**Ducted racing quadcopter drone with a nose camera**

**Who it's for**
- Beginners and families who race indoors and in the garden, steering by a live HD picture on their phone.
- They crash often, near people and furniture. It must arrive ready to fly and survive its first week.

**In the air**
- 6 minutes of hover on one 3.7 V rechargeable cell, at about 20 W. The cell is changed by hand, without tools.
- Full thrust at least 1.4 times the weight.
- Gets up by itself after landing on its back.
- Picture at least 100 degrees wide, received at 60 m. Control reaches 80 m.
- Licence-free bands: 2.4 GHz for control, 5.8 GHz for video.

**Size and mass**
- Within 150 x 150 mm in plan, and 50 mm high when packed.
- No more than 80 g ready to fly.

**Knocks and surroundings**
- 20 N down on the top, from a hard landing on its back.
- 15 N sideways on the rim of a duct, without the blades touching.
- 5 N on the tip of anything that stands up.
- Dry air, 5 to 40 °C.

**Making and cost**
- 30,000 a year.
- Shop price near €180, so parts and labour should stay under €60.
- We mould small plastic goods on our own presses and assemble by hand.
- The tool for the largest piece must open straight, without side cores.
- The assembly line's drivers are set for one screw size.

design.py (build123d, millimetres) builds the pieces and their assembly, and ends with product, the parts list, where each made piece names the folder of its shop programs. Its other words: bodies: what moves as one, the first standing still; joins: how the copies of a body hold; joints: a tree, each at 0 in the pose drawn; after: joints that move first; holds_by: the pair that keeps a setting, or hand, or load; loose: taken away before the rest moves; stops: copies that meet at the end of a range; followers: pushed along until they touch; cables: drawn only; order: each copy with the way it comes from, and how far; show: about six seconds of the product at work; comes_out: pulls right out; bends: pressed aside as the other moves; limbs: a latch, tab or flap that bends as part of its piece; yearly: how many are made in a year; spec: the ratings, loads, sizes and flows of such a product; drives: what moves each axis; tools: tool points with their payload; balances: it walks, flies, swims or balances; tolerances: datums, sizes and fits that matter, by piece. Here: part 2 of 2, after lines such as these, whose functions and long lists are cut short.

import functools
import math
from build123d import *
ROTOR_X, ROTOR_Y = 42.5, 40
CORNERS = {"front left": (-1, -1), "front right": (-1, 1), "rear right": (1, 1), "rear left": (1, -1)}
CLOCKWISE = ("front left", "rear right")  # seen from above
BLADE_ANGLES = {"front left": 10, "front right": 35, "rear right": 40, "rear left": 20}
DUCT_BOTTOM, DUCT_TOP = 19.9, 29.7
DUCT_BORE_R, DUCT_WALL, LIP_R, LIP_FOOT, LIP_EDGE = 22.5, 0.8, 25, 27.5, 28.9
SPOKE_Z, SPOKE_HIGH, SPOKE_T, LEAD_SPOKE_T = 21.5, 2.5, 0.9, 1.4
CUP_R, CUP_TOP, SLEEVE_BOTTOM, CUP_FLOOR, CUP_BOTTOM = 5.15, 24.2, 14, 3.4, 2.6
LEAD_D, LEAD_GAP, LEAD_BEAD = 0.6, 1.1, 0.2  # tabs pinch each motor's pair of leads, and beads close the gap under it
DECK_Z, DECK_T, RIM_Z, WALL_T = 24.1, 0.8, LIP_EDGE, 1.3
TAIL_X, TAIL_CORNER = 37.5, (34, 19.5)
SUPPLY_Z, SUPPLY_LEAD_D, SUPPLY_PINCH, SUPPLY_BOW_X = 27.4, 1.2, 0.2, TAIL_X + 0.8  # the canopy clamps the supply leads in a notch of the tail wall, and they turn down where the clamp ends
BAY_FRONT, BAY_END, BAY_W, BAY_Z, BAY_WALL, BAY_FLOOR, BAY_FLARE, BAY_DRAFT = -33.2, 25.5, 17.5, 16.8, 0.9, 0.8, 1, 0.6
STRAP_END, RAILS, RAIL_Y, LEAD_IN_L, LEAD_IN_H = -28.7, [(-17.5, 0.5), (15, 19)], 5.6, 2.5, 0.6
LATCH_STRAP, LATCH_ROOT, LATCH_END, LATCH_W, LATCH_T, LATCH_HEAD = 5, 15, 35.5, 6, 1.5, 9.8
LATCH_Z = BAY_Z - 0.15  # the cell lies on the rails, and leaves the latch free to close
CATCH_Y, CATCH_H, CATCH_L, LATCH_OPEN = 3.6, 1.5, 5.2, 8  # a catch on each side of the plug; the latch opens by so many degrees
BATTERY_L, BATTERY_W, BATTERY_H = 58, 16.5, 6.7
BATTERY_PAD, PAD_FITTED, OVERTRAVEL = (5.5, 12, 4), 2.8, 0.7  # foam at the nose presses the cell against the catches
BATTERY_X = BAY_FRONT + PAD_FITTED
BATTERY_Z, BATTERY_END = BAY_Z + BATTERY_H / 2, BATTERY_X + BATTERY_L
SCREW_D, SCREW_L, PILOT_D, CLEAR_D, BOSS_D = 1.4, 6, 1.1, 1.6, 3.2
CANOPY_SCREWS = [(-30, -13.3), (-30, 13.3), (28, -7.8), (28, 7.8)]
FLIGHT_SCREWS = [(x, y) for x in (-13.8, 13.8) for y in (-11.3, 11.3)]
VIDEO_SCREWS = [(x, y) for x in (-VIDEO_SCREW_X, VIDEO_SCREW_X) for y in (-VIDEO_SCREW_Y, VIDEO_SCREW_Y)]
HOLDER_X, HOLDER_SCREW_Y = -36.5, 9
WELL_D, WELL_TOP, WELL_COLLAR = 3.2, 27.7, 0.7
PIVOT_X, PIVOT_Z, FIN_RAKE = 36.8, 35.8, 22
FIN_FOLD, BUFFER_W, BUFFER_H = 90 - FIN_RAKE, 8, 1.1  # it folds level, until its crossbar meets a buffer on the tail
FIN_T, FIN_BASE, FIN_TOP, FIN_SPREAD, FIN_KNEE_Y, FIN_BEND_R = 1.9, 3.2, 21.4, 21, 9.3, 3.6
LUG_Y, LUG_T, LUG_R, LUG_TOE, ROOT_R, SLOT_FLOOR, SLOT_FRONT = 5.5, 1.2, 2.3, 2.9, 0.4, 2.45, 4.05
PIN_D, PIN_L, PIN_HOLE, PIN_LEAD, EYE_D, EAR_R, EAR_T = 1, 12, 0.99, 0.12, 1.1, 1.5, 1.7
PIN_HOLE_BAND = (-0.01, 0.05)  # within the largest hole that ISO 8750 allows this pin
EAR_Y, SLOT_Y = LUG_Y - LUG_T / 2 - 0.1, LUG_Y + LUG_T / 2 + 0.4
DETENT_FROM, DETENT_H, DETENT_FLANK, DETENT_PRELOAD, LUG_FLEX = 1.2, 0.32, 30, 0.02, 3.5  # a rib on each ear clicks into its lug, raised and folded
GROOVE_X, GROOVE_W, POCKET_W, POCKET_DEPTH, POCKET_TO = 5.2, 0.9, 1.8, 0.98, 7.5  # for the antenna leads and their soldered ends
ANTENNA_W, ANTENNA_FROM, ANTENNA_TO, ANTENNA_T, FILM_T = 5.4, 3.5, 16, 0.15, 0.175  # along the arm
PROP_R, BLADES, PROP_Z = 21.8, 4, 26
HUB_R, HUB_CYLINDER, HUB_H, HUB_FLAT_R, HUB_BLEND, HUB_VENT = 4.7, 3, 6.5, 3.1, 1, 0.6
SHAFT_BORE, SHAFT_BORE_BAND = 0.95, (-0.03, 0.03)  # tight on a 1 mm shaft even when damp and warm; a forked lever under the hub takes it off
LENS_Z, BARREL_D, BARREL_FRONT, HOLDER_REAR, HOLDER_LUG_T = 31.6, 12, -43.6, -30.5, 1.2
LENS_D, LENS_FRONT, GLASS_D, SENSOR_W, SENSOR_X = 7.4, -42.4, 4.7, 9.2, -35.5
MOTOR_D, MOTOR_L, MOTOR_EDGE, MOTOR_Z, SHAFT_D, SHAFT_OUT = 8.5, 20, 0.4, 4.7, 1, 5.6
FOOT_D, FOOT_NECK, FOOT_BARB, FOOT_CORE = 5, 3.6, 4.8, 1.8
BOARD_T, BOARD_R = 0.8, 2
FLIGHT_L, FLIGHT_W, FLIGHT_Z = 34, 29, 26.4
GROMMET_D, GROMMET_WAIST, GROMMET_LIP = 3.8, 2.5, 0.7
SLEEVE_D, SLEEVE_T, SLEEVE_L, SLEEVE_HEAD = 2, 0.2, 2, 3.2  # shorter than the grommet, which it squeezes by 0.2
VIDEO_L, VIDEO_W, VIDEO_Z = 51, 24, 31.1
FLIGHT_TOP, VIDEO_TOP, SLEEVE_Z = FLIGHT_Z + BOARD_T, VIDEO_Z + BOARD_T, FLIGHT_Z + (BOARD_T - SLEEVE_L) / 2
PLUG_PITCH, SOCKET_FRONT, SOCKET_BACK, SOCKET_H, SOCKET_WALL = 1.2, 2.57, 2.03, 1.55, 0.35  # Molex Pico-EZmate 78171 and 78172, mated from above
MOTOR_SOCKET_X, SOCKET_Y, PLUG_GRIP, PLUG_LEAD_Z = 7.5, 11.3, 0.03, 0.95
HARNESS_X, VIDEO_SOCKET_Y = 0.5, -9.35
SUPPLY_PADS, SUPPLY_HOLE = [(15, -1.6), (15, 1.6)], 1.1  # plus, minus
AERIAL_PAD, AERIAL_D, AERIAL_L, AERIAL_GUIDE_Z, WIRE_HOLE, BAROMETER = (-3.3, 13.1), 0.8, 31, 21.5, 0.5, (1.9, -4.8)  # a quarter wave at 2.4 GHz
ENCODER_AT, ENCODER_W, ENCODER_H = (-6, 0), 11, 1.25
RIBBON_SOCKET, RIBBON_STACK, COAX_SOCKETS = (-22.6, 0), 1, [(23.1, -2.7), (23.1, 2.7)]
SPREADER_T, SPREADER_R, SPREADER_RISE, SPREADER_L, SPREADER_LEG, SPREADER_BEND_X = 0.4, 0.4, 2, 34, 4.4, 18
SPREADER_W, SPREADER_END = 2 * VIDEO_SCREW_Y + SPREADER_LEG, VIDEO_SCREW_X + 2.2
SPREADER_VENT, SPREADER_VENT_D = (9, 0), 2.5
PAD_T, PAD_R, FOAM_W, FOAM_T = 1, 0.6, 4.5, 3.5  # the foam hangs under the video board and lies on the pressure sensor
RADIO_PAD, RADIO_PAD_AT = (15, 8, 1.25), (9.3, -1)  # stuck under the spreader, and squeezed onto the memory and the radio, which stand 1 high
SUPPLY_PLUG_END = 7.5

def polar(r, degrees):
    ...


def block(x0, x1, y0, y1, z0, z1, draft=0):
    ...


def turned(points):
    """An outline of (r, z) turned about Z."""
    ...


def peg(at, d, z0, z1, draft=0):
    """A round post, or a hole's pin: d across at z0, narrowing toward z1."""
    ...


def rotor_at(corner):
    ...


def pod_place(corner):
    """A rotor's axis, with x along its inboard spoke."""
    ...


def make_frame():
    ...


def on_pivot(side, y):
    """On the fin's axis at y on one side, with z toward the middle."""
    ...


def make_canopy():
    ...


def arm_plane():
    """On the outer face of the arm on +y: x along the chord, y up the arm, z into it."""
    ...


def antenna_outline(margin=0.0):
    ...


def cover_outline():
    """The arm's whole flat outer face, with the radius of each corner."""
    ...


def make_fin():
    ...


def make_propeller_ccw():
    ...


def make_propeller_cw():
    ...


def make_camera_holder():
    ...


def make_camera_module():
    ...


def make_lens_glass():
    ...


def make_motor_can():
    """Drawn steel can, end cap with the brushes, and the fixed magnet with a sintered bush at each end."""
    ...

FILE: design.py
def make_motor_rotor():
    """Shaft, commutator and the self-supporting cup winding."""
    r, top = SHAFT_D / 2, MOTOR_L + SHAFT_OUT
    with BuildPart() as rotor:
        add(turned([(0, 0.75), (r, 0.75), (r, 2), (1.1, 2), (1.1, 3.6), (3.55, 3.6), (3.55, MOTOR_L - 2.5), (3.1, MOTOR_L - 2.5), (3.1, 4.6),
                    (1, 4.6), (1, 5.5), (r, 5.5), (r, top - 0.15), (r - 0.15, top), (0, top)]))
    return rotor.part


def make_foot():
    """Buttoned into the cup's floor from below: its shoulder gives a landing to the frame, and its head lies against the motor."""
    r, neck, barb, core = FOOT_D / 2, FOOT_NECK / 2, FOOT_BARB / 2, FOOT_CORE / 2
    with BuildPart() as foot:
        with BuildSketch(Plane.XZ) as outline:
            Polygon((0, 0), (r, 0), (r, CUP_BOTTOM), (neck, CUP_BOTTOM), (neck, CUP_FLOOR), (barb, CUP_FLOOR), (barb, CUP_FLOOR + 0.4), (neck - 0.1, MOTOR_Z),
                    (core, MOTOR_Z), (core - 0.1, 1.5), (0, 1.5), align=None)
            fillet(outline.vertices().group_by(Axis.Y)[0].sort_by(Axis.X)[-1], 0.6)
        revolve(axis=Axis.Z)
    return foot.part


# ================================================================ boards

def socket_places():
    """Name, place, turn and ways of each socket on the flight board; unturned, its leads leave toward -y."""
    places = {c: (sx * MOTOR_SOCKET_X, sy * SOCKET_Y, 90 + 90 * sy, 2) for c, (sx, sy) in CORNERS.items()}
    return places | {"harness": (HARNESS_X, -SOCKET_Y, 0, 4)}


def socket_place(name):
    x, y, turn, _ = socket_places()[name]
    return Location((x, y, FLIGHT_TOP), (0, 0, turn))


def pin_row(pins):
    return [(k - (pins - 1) / 2) * PLUG_PITCH for k in range(pins)]


def make_flight_board():
    with BuildPart() as board:
        with BuildSketch():
            RectangleRounded(FLIGHT_L, FLIGHT_W, BOARD_R)
            for places, d in ((FLIGHT_SCREWS, GROMMET_WAIST), (SUPPLY_PADS, SUPPLY_HOLE), ([AERIAL_PAD], WIRE_HOLE)):
                with Locations(*places):
                    Circle(d / 2, mode=Mode.SUBTRACT)
        extrude(amount=BOARD_T)
    return board.part


def make_video_board():
    with BuildPart() as board:
        with BuildSketch():
            RectangleRounded(VIDEO_L, VIDEO_W, BOARD_R)
            with Locations(*VIDEO_SCREWS):
                Circle(CLEAR_D / 2, mode=Mode.SUBTRACT)
        extrude(amount=BOARD_T)
    return board.part


def plug_body(pins, tight=0.0):
    half, wall = pin_row(pins)[-1] + 1.55, SOCKET_WALL - tight
    return block(wall - half, half - wall, wall - SOCKET_FRONT, SOCKET_BACK - SOCKET_WALL - wall, SOCKET_WALL, SOCKET_H)


def make_socket(pins):
    """A tray that is open above, with a notch for each lead."""
    half = pin_row(pins)[-1] + 1.55
    with BuildPart() as socket:
        add(block(-half, half, -SOCKET_FRONT, SOCKET_BACK, 0, SOCKET_H))
        add([plug_body(pins), *(block(x - 0.35, x + 0.35, -SOCKET_FRONT, 0, PLUG_LEAD_Z - 0.35, SOCKET_H) for x in pin_row(pins))], mode=Mode.SUBTRACT)
    return socket.part


def make_plug(pins):
    with BuildPart() as plug:
        add(plug_body(pins, PLUG_GRIP))
    return plug.part


def make_grommet():
    r, waist, bore, lip = GROMMET_D / 2, GROMMET_WAIST / 2, SLEEVE_D / 2, GROMMET_LIP
    with BuildPart() as grommet:
        add(turned([(bore, -lip), (r, -lip), (r, 0), (waist, 0), (waist, BOARD_T), (r, BOARD_T), (r, BOARD_T + lip), (bore, BOARD_T + lip)]))
    return grommet.part


def make_sleeve():
    """Stands on the post, so that the screw clamps brass and not rubber."""
    r, bore = SLEEVE_D / 2, SLEEVE_D / 2 - SLEEVE_T
    with BuildPart() as sleeve:
        add(turned([(bore, 0), (r, 0), (r, SLEEVE_L), (SLEEVE_HEAD / 2, SLEEVE_L), (SLEEVE_HEAD / 2, SLEEVE_L + SLEEVE_T), (bore, SLEEVE_L + SLEEVE_T)]))
    return sleeve.part


def make_encoder():
    with BuildPart() as chip:
        Box(ENCODER_W, ENCODER_W, ENCODER_H, align=(Align.CENTER, Align.CENTER, Align.MIN))
    return chip.part


def make_ribbon_socket():
    """Molex SlimStack 502426, 20 ways at 0.4 mm."""
    with BuildPart() as socket:
        add(block(-1.3, 1.3, -3.5, 3.5, 0, RIBBON_STACK - 0.1))
        add(block(-0.75, 0.75, -2.6, 2.6, 0.2, RIBBON_STACK), mode=Mode.SUBTRACT)
    return socket.part


def make_ribbon_plug():
    """Molex SlimStack 502430 under the stiffened end of the camera's ribbon."""
    with BuildPart() as plug:
        add(block(-0.75 - PLUG_GRIP, 0.75 + PLUG_GRIP, -2.6, 2.6, 0.2, RIBBON_STACK))
        add(block(-1.6, 1.6, -3.5, 3.5, RIBBON_STACK, RIBBON_STACK + 0.3))
    return plug.part


def make_coax_socket():
    """Hirose U.FL."""
    with BuildPart() as socket:
        add(block(-1.3, 1.3, -1.3, 1.3, 0, 0.35))
        add(peg((0, 0), 2, 0.35, 1.25))
    return socket.part


def make_coax_plug():
    with BuildPart() as plug:
        add(peg((0, 0), 2.6, 0.4, 2))
        add(block(0, 2.6, -0.6, 0.6, 0.9, 2))
        add(peg((0, 0), 2 - PLUG_GRIP, 0.4, 1.25), mode=Mode.SUBTRACT)
    return plug.part


def make_heat_spreader():
    """A plate over the chips, on four joggled legs that the video board's screws clamp."""
    t, r, rise, x = SPREADER_T, SPREADER_R, SPREADER_RISE, SPREADER_BEND_X
    with BuildPart() as spreader:
        with BuildSketch(Plane.XZ) as side:
            wall_x = x + r
            half = [(wall_x, rise), (wall_x, 0), (SPREADER_END, 0), (SPREADER_END, t), (wall_x + t, t), (wall_x + t, rise + t)]
            Polygon(*half, *[(-u, v) for u, v in half[::-1]], align=None)
            for (u, v), radius in ((half[0], r), (half[1], r + t), (half[4], r), (half[5], r + t)):
                fillet([p for p in side.vertices() if abs(abs(p.X) - u) + abs(p.Y - v) < 1e-6], radius)
        extrude(amount=SPREADER_W / 2, both=True)
        with BuildSketch():
            RectangleRounded(2 * SPREADER_END, SPREADER_W, 1)
            with Locations((-SPREADER_L / 2 - 10, 0), (SPREADER_L / 2 + 10, 0)):
                RectangleRounded(20, SPREADER_W - 2 * SPREADER_LEG, PAD_R, mode=Mode.SUBTRACT)
            with Locations(*VIDEO_SCREWS):
                Circle(CLEAR_D / 2, mode=Mode.SUBTRACT)
            with Locations(SPREADER_VENT):
                Circle(SPREADER_VENT_D / 2, mode=Mode.SUBTRACT)
        extrude(amount=rise + t, mode=Mode.INTERSECT)
    return spreader.part


def sheet_pad(length, width, thickness):
    with BuildPart() as pad:
        with BuildSketch():
            RectangleRounded(length, width, PAD_R)
        extrude(amount=thickness)
    return pad.part


def make_thermal_pad():
    return sheet_pad(ENCODER_W, ENCODER_W, PAD_T)


def make_radio_thermal_pad():
    return sheet_pad(*RADIO_PAD)


def make_sensor_foam():
    return sheet_pad(FOAM_W, FOAM_W, FOAM_T)


def make_battery_pad():
    return sheet_pad(*BATTERY_PAD)


def arm_film(corners, thickness):
    with BuildPart() as film:
        with BuildSketch() as outline:
            Polygon(*[p[:2] for p in corners], align=None)
            for x, y, radius in corners:
                fillet(outline.vertices().sort_by_distance((x, y, 0))[0], radius)
        extrude(amount=thickness)
    return film.part


def make_antenna():
    return arm_film(antenna_outline(), ANTENNA_T)


def make_antenna_cover():
    return arm_film(cover_outline(), FILM_T)


def on_arm(side, depth, thickness):
    """A film on the right (1) or left (-1) arm; the left one is turned over."""
    plane = arm_plane()
    if side > 0:
        return plane.offset(depth).location
    flip = lambda v: Vector(v.X, -v.Y, v.Z)
    return Plane(flip(plane.offset(depth + thickness).origin), x_dir=(1, 0, 0), z_dir=-flip(plane.z_dir)).location


# ================================================================ battery and screws

def make_battery():
    """A pouch cell and its protection board, with a keyed BT2.0 connector on the tail end."""
    with BuildPart() as battery:
        with BuildSketch(Plane.YZ):
            RectangleRounded(BATTERY_W, BATTERY_H, 1.2)
        extrude(amount=BATTERY_L)
        chamfer(battery.edges().group_by(Axis.X)[0], 0.7)
        add([block(BATTERY_L, BATTERY_L + 4.5, -2.4, 2.4, -1.7, 1.7), block(BATTERY_L, BATTERY_L + 4.5, -0.5, 0.5, 1.7, 2.2)])
    return battery.part


def make_supply_plug():
    with BuildPart() as plug:
        add(block(0.5, SUPPLY_PLUG_END, -3, 3, -2.3, 2.8))
        add([block(0.5, 4.6, PLUG_GRIP - 2.4, 2.4 - PLUG_GRIP, -1.7, 1.7), block(0.5, 4.6, -0.5, 0.5, 1.7, 2.2)], mode=Mode.SUBTRACT)
    return plug.part


def make_screw():
    r = SCREW_D / 2
    with BuildPart() as screw:
        add(turned([(0, -SCREW_L), (0.15, -SCREW_L), (r, 1.1 - SCREW_L), (r, 0), (1.35, 0), (1.35, 0.67), (0.95, 1.16), (0, 1.16)]))
        add([block(-0.7, 0.7, -0.15, 0.15, 0.55, 1.2), block(-0.15, 0.15, -0.7, 0.7, 0.55, 1.2)], mode=Mode.SUBTRACT)
    return screw.part


def make_pin():
    """A coiled spring pin as it sits: its holes close it from 1.15 mm, which gives its grip."""
    r, bore = PIN_D / 2, PIN_D / 2 - 0.18
    with BuildPart() as pin:
        add(turned([(bore, 0), (r - 0.08, 0), (r, 0.3), (r, PIN_L - 0.3), (r - 0.08, PIN_L), (bore, PIN_L)]))
    return pin.part


# ================================================================ assembly

FIN_PLACE = Location((PIVOT_X, 0, PIVOT_Z), (0, FIN_RAKE, 0))
PAD_PLACE = Location((BAY_FRONT, 0, BAY_Z), (0, 90 - BAY_DRAFT, 0)) * Pos(X=-BATTERY_H / 2)
HARNESS_PLACES = [socket_place("harness"), Location((HARNESS_X, VIDEO_SOCKET_Y, VIDEO_TOP))]

if __name__ == "__main__":
    at_rotor = lambda c: Location((*rotor_at(c), PROP_Z), (0, 0, BLADE_ANGLES[c]))
    can, rotor, foot, screw, sleeve, grommet = make_motor_can(), make_motor_rotor(), make_foot(), make_screw(), make_sleeve(), make_grommet()
    socket, plug, coax_socket, coax_plug = make_socket(2), make_plug(2), make_coax_socket(), make_coax_plug()
    antenna, cover, harness_socket, harness_plug = make_antenna(), make_antenna_cover(), make_socket(4), make_plug(4)
    assembly = Compound(children=[
        Location() * make_frame(),  # Frame-1
        Location() * make_canopy(),  # Canopy-1
        FIN_PLACE * make_fin(),  # Fin-1
        *[FIN_PLACE * on_arm(side, 0, ANTENNA_T) * antenna for side in (-1, 1)],  # Antenna
        *[FIN_PLACE * on_arm(side, -FILM_T, FILM_T) * cover for side in (-1, 1)],  # Antenna cover
        on_pivot(1, PIN_L / 2) * make_pin(),  # Fin pin-1
        *[pod_place(c) * foot for c in CORNERS],  # Foot
        *[pod_place(c) * Pos(Z=MOTOR_Z) * can for c in CORNERS],  # Motor can
        *[pod_place(c) * Pos(Z=MOTOR_Z) * rotor for c in CORNERS],  # Motor rotor
        at_rotor("front left") * make_propeller_cw(),  # Orange propeller CW-1
        at_rotor("front right") * make_propeller_ccw(),  # Orange propeller CCW-1
        at_rotor("rear right") * make_propeller_cw(),  # Dark propeller CW-1
        at_rotor("rear left") * make_propeller_ccw(),  # Dark propeller CCW-1
        Location((0, 0, LENS_Z)) * make_camera_holder(),  # Camera holder-1
        Location((0, 0, LENS_Z)) * make_camera_module(),  # Camera module-1
        Location((0, 0, LENS_Z)) * make_lens_glass(),  # Lens glass-1
        Location((0, 0, FLIGHT_Z)) * make_flight_board(),  # Flight board-1
        *[Location((*at, FLIGHT_Z)) * grommet for at in FLIGHT_SCREWS],  # Grommet
        *[Location((*at, SLEEVE_Z)) * sleeve for at in FLIGHT_SCREWS],  # Sleeve
        Location((*BAROMETER, VIDEO_Z - FOAM_T)) * make_sensor_foam(),  # Sensor foam-1
        *[socket_place(c) * socket for c in CORNERS],  # Motor socket
        *[socket_place(c) * plug for c in CORNERS],  # Motor plug
        *[place * harness_socket for place in HARNESS_PLACES],  # Harness socket
        *[place * harness_plug for place in HARNESS_PLACES],  # Harness plug
        Location((0, 0, VIDEO_Z)) * make_video_board(),  # Video board-1
        Location((*ENCODER_AT, VIDEO_TOP)) * make_encoder(),  # Video encoder-1
        Location((*RIBBON_SOCKET, VIDEO_TOP)) * make_ribbon_socket(),  # Ribbon socket-1
        Location((*RIBBON_SOCKET, VIDEO_TOP)) * make_ribbon_plug(),  # Ribbon plug-1
        *[Location((*at, VIDEO_TOP)) * coax_socket for at in COAX_SOCKETS],  # Coax socket
        *[Location((x, y, VIDEO_TOP), (0, 0, math.copysign(90, y))) * coax_plug for x, y in COAX_SOCKETS],  # Coax plug
        Location((*ENCODER_AT, VIDEO_TOP + ENCODER_H)) * make_thermal_pad(),  # Thermal pad-1
        Location((*RADIO_PAD_AT, VIDEO_TOP + SPREADER_RISE - RADIO_PAD[2])) * make_radio_thermal_pad(),  # Radio thermal pad-1
        Location((0, 0, VIDEO_TOP)) * make_heat_spreader(),  # Heat spreader-1
        PAD_PLACE * make_battery_pad(),  # Battery pad-1
        Location((BATTERY_X, 0, BATTERY_Z)) * make_battery(),  # Battery-1
        Location((BATTERY_END, 0, BATTERY_Z)) * make_supply_plug(),  # Supply plug-1
        *[Location((*at, SLEEVE_Z + SLEEVE_L + SLEEVE_T)) * screw for at in FLIGHT_SCREWS],  # Flight board screw
        *[Location((*at, VIDEO_TOP + SPREADER_T)) * screw for at in VIDEO_SCREWS],  # Video board screw
        *[Location((HOLDER_X, y, LENS_Z + HOLDER_LUG_T / 2)) * screw for y in (-HOLDER_SCREW_Y, HOLDER_SCREW_Y)],  # Camera screw
        *[Location((*at, WELL_TOP), (180, 0, 0)) * screw for at in CANOPY_SCREWS],  # Canopy screw
    ])


def copies(name, count):
    return [f"{name}-{k + 1}" for k in range(count)]


def lead(d, colour, *points):
    """A cable through (body, point, direction)."""
    return {"d": d, "finish": colour, "through": [[body, [round(v, 2) for v in Vector(*at)], [round(v, 3) for v in Vector(*way).normalized()]] for body, at, way in points]}


def placed(place, body, at, way):
    point = (place * Pos(*at)).position
    return body, tuple(point), tuple((place * Pos(*(Vector(*at) + Vector(*way)))).position - point)


def motor_leads(corner):
    """AWG 28: out of the motor's base in a bend that stays inside the cup's outline, up the cup, under the spoke and the duct, along the arm and into the plug."""
    sx, sy = CORNERS[corner]
    inward, under, leads = sx * sy, SPOKE_Z - 0.4, []
    for side in (-1, 1):
        y, beside = 0.3 * side * inward, (1.9 + 0.31 * side) * inward
        (x0, y0), (x1, y1) = ((2.6, -1.9), (4.5, 1.2)) if y > 0 else ((3.12, -2.22), (5.02, 0.88))
        in_pod = [((x0, y0, MOTOR_Z), DOWN), (((x0 + x1) / 2, (y0 + y1) / 2, MOTOR_Z - math.hypot(x1 - x0, y1 - y0) / 2), (x1 - x0, y1 - y0, 0)), ((x1, y1, MOTOR_Z), UP),
                  ((5.6, y, 13), UP), ((5.6, y, under - 2.1), UP), ((7.7, y, under), (1, 0, 0)), ((16, y, under), (1, 0, 0)), ((22.8, y, DUCT_BOTTOM - 0.5), (1, 0, 0)),
                  ((25, (y + beside) / 2, DUCT_BOTTOM + 1.8), (0, 0.3 * inward, 1)), ((25.3, beside, DECK_Z + 0.3), (0.2, 0.1 * inward, 1))]
        high = FLIGHT_TOP + PLUG_LEAD_Z
        leads.append(lead(LEAD_D, "black plastic", *(placed(pod_place(corner), "airframe", *p) for p in in_pod),
                          ("airframe", (sx * 17.6, sy * (20.3 - 0.4 * side), FLIGHT_TOP), (-sx, -0.55 * sy, 0.2)),
                          ("airframe", (sx * (10.4 + 0.3 * side), sy * (17.3 - 0.35 * side), high), (-sx, -0.3 * sy, 0)),
                          ("airframe", (sx * (MOTOR_SOCKET_X + side * PLUG_PITCH / 2), sy * (SOCKET_Y + SOCKET_FRONT - SOCKET_WALL), high), (0, -sy, 0))))
    return leads


def supply_leads():
    """AWG 22 in FEP: from their pads, through the clamp in the tail wall, and in a close bow that clears the folded fin and lets the plug be pulled and swung out of the cell's way."""
    end, bow = BATTERY_END + SUPPLY_PLUG_END, (SUPPLY_Z - BATTERY_Z) / 2
    leads = []
    for (x, y), colour in zip(SUPPLY_PADS, ("red", "black")):
        pair, pin = math.copysign(SUPPLY_LEAD_D / 2, y), math.copysign(1, y)
        way = [((x, y, FLIGHT_TOP), (0.35, 0, 1)), ((x + 4.5, y, VIDEO_Z - 0.8), (1, 0, 0)), ((TAIL_X - 4, pair, SUPPLY_Z), (1, 0, 0)), ((SUPPLY_BOW_X, pair, SUPPLY_Z), (1, 0, 0)),
               ((SUPPLY_BOW_X + bow, pair, BATTERY_Z + bow), DOWN), ((SUPPLY_BOW_X, pair, BATTERY_Z), (-1, 0, 0))]
        leads.append(lead(SUPPLY_LEAD_D, f"{colour} plastic", *(("airframe", *p) for p in way[:-2]),
                          *(("supply plug", *p) for p in [*way[-2:], ((end, pin, BATTERY_Z), (-1, 0, 0))])))
    return leads


def harness_leads():
    """AWG 30, with a plug at each end: a loop round the boards' left edges."""
    low, high, turn = FLIGHT_TOP + PLUG_LEAD_Z, VIDEO_TOP + PLUG_LEAD_Z, -FLIGHT_W / 2 - 0.5
    leads = []
    for x, colour in zip(pin_row(4), ("red", "black", "yellow", "white")):
        loop = [(SOCKET_WALL - SOCKET_Y - SOCKET_FRONT, low, (0, -1, 0)), (turn, low, (0, -1, 0)), (turn - (high - low) / 2, (low + high) / 2, UP),
                (turn, high, (0, 1, 0)), (SOCKET_WALL + VIDEO_SOCKET_Y - SOCKET_FRONT, high, (0, 1, 0))]
        leads.append(lead(LEAD_D, f"{colour} plastic", *(("airframe", (HARNESS_X + x, y, z), way) for y, z, way in loop)))
    return leads


def control_antenna():
    """A stiff wire: down through its sleeve in the deck, then slanting aft in free air under the craft."""
    (x, y), bend, slant = AERIAL_PAD, 3, 55
    down, aft = polar(1, slant)
    knee = (x + bend * (1 - down), y, AERIAL_GUIDE_Z - bend * aft)
    rest = AERIAL_L - (FLIGHT_Z - AERIAL_GUIDE_Z) - bend * math.radians(slant)
    way = [((x, y, FLIGHT_Z), DOWN), ((x, y, AERIAL_GUIDE_Z), DOWN), (knee, (aft, 0, -down)), ((knee[0] + rest * aft, y, knee[2] - rest * down), (aft, 0, -down))]
    return lead(AERIAL_D, "black plastic", *(("airframe", *p) for p in way))


def coax_leads():
    """From the video board in a loop that lets the canopy be lifted and the fin fold, through the roof, over the pin, along the fin's groove and into the pocket under its antenna."""
    leads = []
    for side, (x, y) in zip((-1, 1), COAX_SOCKETS):
        slot, z = -1.6 + 0.5 * side, FIN_BASE + GROOVE_W / 2
        c, s = polar(1, FIN_SPREAD)
        inside = [((x, y + 2.6 * side, VIDEO_TOP + 1.45), (0, side, 0)), ((24.7, 10.4 * side, 33.1), (0.1, side, -0.15)), ((28.8, 15.6 * side, 31.7), (1, 0, -0.15)),
                  ((33.2, 10.6 * side, 30.9), (0.25, -side, 0)), ((34.4, slot + 2.8 * side, 30.8), (0.1, -side, 0)), ((34.7, slot, 33.7), UP), ((34.7, slot, 35.3), UP)]
        on_fin = [((-0.15, slot, 2.1), (1, 0, 0.3)), ((2.2, slot, 2.5), (1, 0, 0.05)), ((GROOVE_X, slot + 3 * side, z - 0.75), (0, side, 0.2)), ((GROOVE_X, side * 7.6, z + 0.1), (0, side, 0.25)),
                  *(((GROOVE_X, side * (FIN_KNEE_Y + up * s - deep * c), FIN_BASE + up * c + deep * s), (0, side * s, c)) for up, deep in ((3.1, 0.48), (POCKET_TO - 0.8, 0.56)))]
        leads.append(lead(0.81, "black plastic", *(("airframe", *p) for p in inside), *(placed(FIN_PLACE, "fin", *p) for p in on_fin)))
    return leads


def ribbon():
    """An arch gives it the slack to press its plug on from above. It is 6.6 wide, and drawn round by its thickness."""
    x, high, low = HOLDER_REAR, LENS_Z + 2.5, VIDEO_TOP + RIBBON_STACK + 0.1
    arch = [((x, 0, high), (1, 0, 0)), ((x + 1.2, 0, high + 1.2), UP), ((x + 1.2, 0, high + 3), UP), ((x + 2.4, 0, high + 4.2), (1, 0, 0)), ((x + 3.6, 0, high + 3), DOWN),
            ((x + 3.6, 0, low + 1.2), DOWN), ((x + 4.8, 0, low), (1, 0, 0)), ((RIBBON_SOCKET[0] - 1.6, 0, low), (1, 0, 0))]
    return lead(0.2, "#b8741c plastic", *(("airframe", *p) for p in arch))


def lug_limb(name, side):
    """A lug springs outward about its root as it rides over the detent's rib."""
    root, y = FIN_BASE - ROOT_R - 0.1, side * LUG_Y
    _, at, axis = placed(FIN_PLACE, "fin", (0, y, root), (side, 0, 0))
    return {"name": name, "of": "Fin-1", "box": [[-5, y - 1, -5], [5, y + 1, root]], "at": list(at), "axis": list(axis), "range": [0, LUG_FLEX]}


PROPELLERS = dict(zip(CORNERS, ("Orange propeller CW-1", "Orange propeller CCW-1", "Dark propeller CW-1", "Dark propeller CCW-1")))
CANS, ROTORS = (dict(zip(CORNERS, copies(name, 4))) for name in ("Motor can", "Motor rotor"))
BLACK, ORANGE, DARK = "#242426 plastic", "#f0501a plastic", "#3a3a3c plastic"
MOTOR = "coreless brushed DC motor 8520, 3.7 V, 2 A, 50000 rpm, with two sintered bushes"
CAMERA = "camera module 13 MP, 117 degrees, M7 lens, with ribbon"
SCREW = {"bought": f"TAPPING {SCREW_D}x{SCREW_L}", "finish": "blackened steel"}
UP, DOWN = [0, 0, 1], [0, 0, -1]
LUGS = {"left lug": -1, "right lug": 1}
SPIN = {c: -1 if c in CLOCKWISE else 1 for c in CORNERS}
spin = lambda *turns: {c: 360 * n * SPIN[c] for c, n in zip(CORNERS, turns)}

product = {
    "name": "Ducted HD racing quadcopter",
    "yearly": 30000,
    "balances": True,
    "pieces": {
        "Frame": {"folder": "frame", "material": "PA6", "finish": BLACK},
        "Canopy": {"folder": "canopy", "material": "PC-ABS", "finish": "#2e2e30 plastic"},
        "Fin": {"folder": "fin", "material": "PC-ABS", "finish": "#2e2e30 plastic"},
        "Orange propeller CW": {"folder": "propeller_cw", "material": "PA6", "finish": ORANGE},
        "Dark propeller CW": {"folder": "propeller_cw", "material": "PA6", "finish": DARK},
        "Orange propeller CCW": {"folder": "propeller_ccw", "material": "PA6", "finish": ORANGE},
        "Dark propeller CCW": {"folder": "propeller_ccw", "material": "PA6", "finish": DARK},
        "Camera holder": {"folder": "camera_holder", "material": "ABS", "finish": "#141414 plastic"},
        "Foot": {"folder": "foot", "material": "rubber NR", "finish": "black rubber"},
        "Flight board": {"folder": "flight_board", "material": "FR4", "finish": "#101418 plastic"},
        "Video board": {"folder": "video_board", "material": "FR4", "finish": "#101418 plastic"},
        "Heat spreader": {"folder": "heat_spreader", "material": "aluminium 5052-H32", "finish": "black paint"},
        "Thermal pad": {"folder": "thermal_pad", "material": "rubber EPDM", "finish": "#8fa8c0 plastic"},  # a soft gap filler with ceramic in it

        "Radio thermal pad": {"folder": "radio_thermal_pad", "material": "rubber EPDM", "finish": "#8fa8c0 plastic"},  # the same gap filler
        "Sensor foam": {"folder": "sensor_foam", "material": "foam", "finish": "black rubber"},
        "Battery pad": {"folder": "battery_pad", "material": "foam", "finish": "black rubber"},
        "Antenna cover": {"folder": "antenna_cover", "material": "PC", "finish": "#2e2e30 plastic"},
        "Antenna": {"bought": "flexible printed antenna 5.8 GHz", "material": "copper", "finish": "copper", "grams": 0.04},  # copper on polyimide
        "Motor can": {"bought": MOTOR, "material": "steel", "finish": "nickel", "grams": 4.2},
        "Motor rotor": {"bought": MOTOR, "material": "steel", "finish": "steel", "grams": 0.8},
        "Camera module": {"bought": CAMERA, "material": "plastic", "finish": "#141414 plastic", "grams": 1.3},
        "Lens glass": {"bought": CAMERA, "material": "glass", "finish": "#3a2450 plastic", "grams": 0.04},
        "Video encoder": {"bought": "H.264 video encoder chip, BGA 169, 0.9 W, core 1.1 V, memory port 1.5 V, other pins 3.3 V", "material": "plastic", "finish": "black plastic", "grams": 0.3},
        "Battery": {"bought": "lithium-polymer battery 3.7 V 550 mAh 25C, protected, with BT2.0 connector", "material": "plastic", "finish": "#202022 plastic", "grams": 14},
        "Supply plug": {"bought": "BT2.0 battery connector, 2 ways, 9 A, 15 A peak", "material": "PA6", "finish": "white plastic", "grams": 0.25},
        "Motor socket": {"bought": "Molex Pico-EZmate 78171 socket, 2 ways, 3 A", "material": "PA6", "finish": "#e8e2d0 plastic", "grams": 0.04},
        "Motor plug": {"bought": "Molex Pico-EZmate 78172 plug, 2 ways, 3 A", "material": "PA6", "finish": "black plastic", "grams": 0.03},
        "Harness socket": {"bought": "Molex Pico-EZmate 78171 socket, 4 ways", "material": "PA6", "finish": "#e8e2d0 plastic", "grams": 0.06},
        "Harness plug": {"bought": "Molex Pico-EZmate 78172 plug, 4 ways", "material": "PA6", "finish": "black plastic", "grams": 0.05},
        "Ribbon socket": {"bought": "Molex SlimStack 502426 board socket, 20 ways", "material": "plastic", "finish": "black plastic", "grams": 0.03},
        "Ribbon plug": {"bought": "Molex SlimStack 502430 board plug, 20 ways, on the camera's ribbon", "material": "plastic", "finish": "#b8741c plastic", "grams": 0.03},
        "Coax socket": {"bought": "U.FL coaxial socket", "material": "brass", "finish": "brass", "grams": 0.02},
        "Coax plug": {"bought": "U.FL-LP(V)-040 coaxial plug for 0.81 mm cable", "material": "brass", "finish": "brass", "grams": 0.04},
        "Grommet": {"bought": "silicone grommet, 2 mm bore, for a 0.8 mm board", "material": "silicone", "finish": "black rubber", "grams": 0.02},
        "Sleeve": {"bought": f"flanged spacer sleeve {SLEEVE_D} x {SLEEVE_T} x {SLEEVE_L}", "material": "brass", "finish": "brass", "grams": 0.03},
        "Fin pin": {"bought": f"coiled spring pin ISO 8750 {PIN_D} x {PIN_L}", "material": "spring steel", "finish": "blackened steel", "grams": 0.04},
        "Flight board screw": SCREW, "Video board screw": SCREW, "Camera screw": SCREW, "Canopy screw": SCREW,
    },
    "tolerances": {
        **{copy[:-2]: {"features": [{"at": [0, 0, HUB_CYLINDER], "d": SHAFT_BORE, "size": list(SHAFT_BORE_BAND)}]} for copy in PROPELLERS.values()},
        "Canopy": {"features": [{"at": [PIVOT_X, side * (EAR_Y - EAR_T / 2), PIVOT_Z], "d": PIN_HOLE, "size": list(PIN_HOLE_BAND)} for side in LUGS.values()]},
    },
    "bodies": {
        "airframe": ["Frame-1"],
        **{f"{c} rotor": [ROTORS[c], PROPELLERS[c]] for c in CORNERS},
        "fin": ["Fin-1", *copies("Antenna", 2), *copies("Antenna cover", 2)],
        "battery": ["Battery-1"],
        "supply plug": ["Supply plug-1"],
    },
    "joins": [
        *([CANS[c], "Frame-1", join] for c in CORNERS for join in ("press", "snap")),
        *([PROPELLERS[c], ROTORS[c], "press"] for c in CORNERS),
        ["Fin pin-1", "Canopy-1", "press"],
        *([film, "Fin-1", "glue"] for film in [*copies("Antenna", 2), *copies("Antenna cover", 2)]),
        ["Camera module-1", "Camera holder-1", "glue"], ["Lens glass-1", "Camera module-1", "glue"],
        *([socket, "Flight board-1", "solder"] for socket in [*copies("Motor socket", 4), "Harness socket-1"]),
        *([part, "Video board-1", "solder"] for part in ["Video encoder-1", "Ribbon socket-1", "Harness socket-2", *copies("Coax socket", 2)]),
        # These plugs are held by their makers' friction locks and snap rings, and pull out by hand
        *([plug, socket, "press"] for kind, n in (("Motor", 4), ("Harness", 2), ("Ribbon", 1), ("Coax", 2)) for plug, socket in zip(copies(f"{kind} plug", n), copies(f"{kind} socket", n))),
        ["Sensor foam-1", "Video board-1", "glue"], ["Battery pad-1", "Frame-1", "glue"],
        ["Thermal pad-1", "Video encoder-1", "glue"], ["Radio thermal pad-1", "Heat spreader-1", "glue"],
    ],
    "joints": [
        *({"name": c, "type": "hinge", "on": "airframe", "moves": f"{c} rotor", "at": [*rotor_at(c), PROP_Z], "axis": UP} for c in CORNERS),
        {"name": "fin fold", "type": "hinge", "on": "airframe", "moves": "fin", "at": [PIVOT_X, 0, PIVOT_Z], "axis": [0, 1, 0], "range": [0, FIN_FOLD], "holds_by": ["left lug", "Canopy-1"]},
        {"name": "battery change", "type": "slide", "on": "airframe", "moves": "battery", "at": [BATTERY_END, 0, BATTERY_Z], "axis": [1, 0, 0],
         "range": [-OVERTRAVEL, BAY_END - BATTERY_X], "after": {"latch": LATCH_OPEN}, "comes_out": True, "holds_by": ["latch", "Battery-1"]},
        # The plug is pulled off before the battery is drawn. Its sprung contacts hold it; their grip is drawn on the housing
        {"name": "unplug", "type": "slide", "on": "battery", "moves": "supply plug", "at": [BATTERY_END, 0, BATTERY_Z], "axis": [1, 0, 0], "range": [0, 5], "loose": True},
    ],
    "stops": [{"joint": "fin fold", "at": 0, "between": ["left lug", "Canopy-1"]}, {"joint": "fin fold", "at": FIN_FOLD, "between": ["Fin-1", "Canopy-1"]},
              {"joint": "battery change", "at": -OVERTRAVEL, "between": ["Battery-1", "Frame-1"]}],
    "limbs": [
        {"name": "latch", "of": "Frame-1", "box": [[LATCH_ROOT, -RAIL_Y + 0.3, BAY_Z - 3], [LATCH_END + 1, RAIL_Y - 0.3, BAY_Z + CATCH_H + 1]],
         "at": [LATCH_ROOT, 0, LATCH_Z - LATCH_T / 2], "axis": [0, 1, 0], "range": [0, LATCH_OPEN]},
        *(lug_limb(name, side) for name, side in LUGS.items()),
    ],
    "followers": [{"joint": name, "between": [name, "Canopy-1"], "toward": -1} for name in LUGS],
    "bends": [["Battery pad-1", "Battery-1"]],
    # Hover takes 0.8 mN m at 22,000 rpm. The flight board limits each motor to 2 A: 1.3 mN m at 28,000 rpm, for a thrust of 1.6 times the weight.
    # That takes 3.1 V at the motor, which the cell gives under its full load down to 3.8 V at rest; at 3.5 V the thrust is 1.4 times the weight.
    "drives": [{"joint": c, "by": [CANS[c], ROTORS[c]], "rated": 0.00085, "peak": 0.0013, "speed": 28000 * 6, "brake": False} for c in CORNERS],
    "tools": [{"on": "Camera module-1", "at": [LENS_FRONT, 0, LENS_Z], "payload_kg": 0}],
    # Rails
    #   +3V0  0.1 A, linear regulator U5 on the flight board: controller, gyroscope, pressure sensor, 2.4 GHz receiver.
    #   VBAT  0.7 A through the harness (flight board J6 to video board J1), with the serial pair.
    #   +3V3  0.35 A, buck-boost converter U5 on the video board, from 2.5 to 4.2 V: radio, camera, flash and the encoder's pins.
    #   +1V5  0.3 A and +1V1 0.8 A, step-down converters U6 and U7: memory and the encoder's memory port, encoder's core.
    # Loads
    #   Motors front left, front right, rear right, rear left, 1.25 A each in hover: H-bridges Q1 to Q16 (5 A), sockets J2 to J5 (3 A), two leads each.
    #   A shunt under each bridge is read in every PWM cycle: the controller holds the motor to 2 A, and cuts it off if it stalls.
    #   Inverters U6 and demultiplexers U7 to U10 let only one diagonal of a bridge conduct, and pull-downs keep the bridges off until the controller arms.
    #   Gyroscope U2 and pressure sensor U3 sit on the flight board's I2C bus.
    #   Thermistor R11, between the video board's memory and radio, is read by the encoder: above 85 C it cuts the bit rate in flight, and goes to standby on the ground.
    #   Camera: ribbon to video board J2. Video antennas: coaxial leads from J3 and J4. Control antenna: a 31 mm wire on flight board J7.
    "cables": [*(cable for c in CORNERS for cable in motor_leads(c)), *supply_leads(), *harness_leads(), *coax_leads(), ribbon(), control_antenna()],
    # Each plug comes on its leads: the supply plug's and the control antenna are soldered to the flight board beforehand, and the coaxial plugs
    # are threaded through the roof and pressed on while the top is held over the frame
    "order": [
        {"put": ["Frame-1"]},
        {"put": ["Battery pad-1"], "path": [[6, 0, 0], [0, 0, -18]]},
        {"put": copies("Foot", 4), "from": DOWN, "travel": 10},
        *({"put": [CANS[c], ROTORS[c]], "from": UP, "travel": 30} for c in CORNERS),
        {"group": "flight unit", "steps": [
            {"put": ["Flight board-1"]},
            {"put": [*copies("Motor socket", 4), "Harness socket-1"], "from": UP, "travel": 8},
            {"put": copies("Grommet", 4), "from": UP, "travel": 8},
            {"put": copies("Sleeve", 4), "from": UP, "travel": 8}]},
        {"put": ["@flight unit"], "from": UP, "travel": 15},
        {"put": copies("Flight board screw", 4), "from": UP, "travel": 12},
        {"put": [*copies("Motor plug", 4), "Harness plug-1"], "from": UP, "travel": 8},
        {"group": "video unit", "steps": [
            {"put": ["Video board-1"]},
            {"put": ["Video encoder-1", "Ribbon socket-1", "Harness socket-2", *copies("Coax socket", 2)], "from": UP, "travel": 8},
            {"put": ["Thermal pad-1"], "from": UP, "travel": 8},
            {"put": ["Sensor foam-1"], "from": DOWN, "travel": 8}]},
        {"put": ["@video unit"], "from": UP, "travel": 15},
        {"put": ["Harness plug-2"], "from": UP, "travel": 8},
        {"group": "spreader", "steps": [{"put": ["Heat spreader-1"]}, {"put": ["Radio thermal pad-1"], "from": DOWN, "travel": 8}]},
        {"put": ["@spreader"], "from": UP, "travel": 10},
        {"put": copies("Video board screw", 4), "from": UP, "travel": 12},
        {"group": "camera", "steps": [{"put": ["Camera holder-1"]}, {"put": ["Camera module-1", "Lens glass-1"], "from": [1, 0, 0], "travel": 15}]},
        {"put": ["@camera"], "from": UP, "travel": 15},
        {"put": copies("Camera screw", 2), "from": UP, "travel": 12},
        {"put": ["Ribbon plug-1"], "from": UP, "travel": 6},
        {"put": copies("Coax plug", 2), "from": UP, "travel": 8},
        {"group": "antenna fin", "steps": [
            {"put": ["Fin-1"]},
            *({"put": [f"{name}-{k}"], "from": [0, side, -0.35], "travel": 8} for name in ("Antenna", "Antenna cover") for k, side in ((1, -1), (2, 1)))]},
        {"group": "top", "steps": [
            {"put": ["Canopy-1"]},
            {"put": ["@antenna fin"], "from": UP, "travel": 15},
            {"put": ["Fin pin-1"], "from": [0, 1, 0], "travel": 30}]},
        {"put": ["@top"], "from": UP, "travel": 25},
        {"put": copies("Canopy screw", 4), "from": DOWN, "travel": 30},
        {"put": list(PROPELLERS.values()), "from": UP, "travel": 12},
        {"put": ["Battery-1"], "from": [1, 0, 0], "travel": 75},
        {"put": ["Supply plug-1"], "from": [1, 0, 0], "travel": 15},
    ],
    "show": [
        {"move": {"fin fold": FIN_FOLD}, "seconds": 0.6}, {"move": {"fin fold": 0}, "seconds": 0.6},
        {"move": spin(1, 1, 1, 1), "seconds": 1, "steady": True}, {"move": spin(4, 4, 4, 4), "seconds": 1.4, "steady": True},
        {"move": spin(5.5, 5.5, 6.5, 6.5), "seconds": 0.9, "steady": True}, {"move": spin(8, 7, 9, 8), "seconds": 0.9, "steady": True},
        {"move": spin(6, 7, 9, 6), "seconds": 0.9, "steady": True},
    ],
    # The loads are a hard landing on the roof, a knock on a duct, and a finger that pushes the fin's tip against its upright stop.
    "spec": {"grams": 65, "size": [135, 130, None], "volts": 3.7, "watts": 20, "run_hours": 0.1,
             "loads": [{"on": "Canopy-1", "newtons": 20, "way": DOWN, "at": [0, 0, 41]},
                       {"on": "Frame-1", "newtons": 15, "way": [1, 0, 0], "at": [-ROTOR_X - LIP_R, ROTOR_Y, LIP_EDGE]},
                       {"on": "Fin-1", "newtons": 5, "way": [-1, 0, 0], "at": [51.5, 15, 52]}]},
}
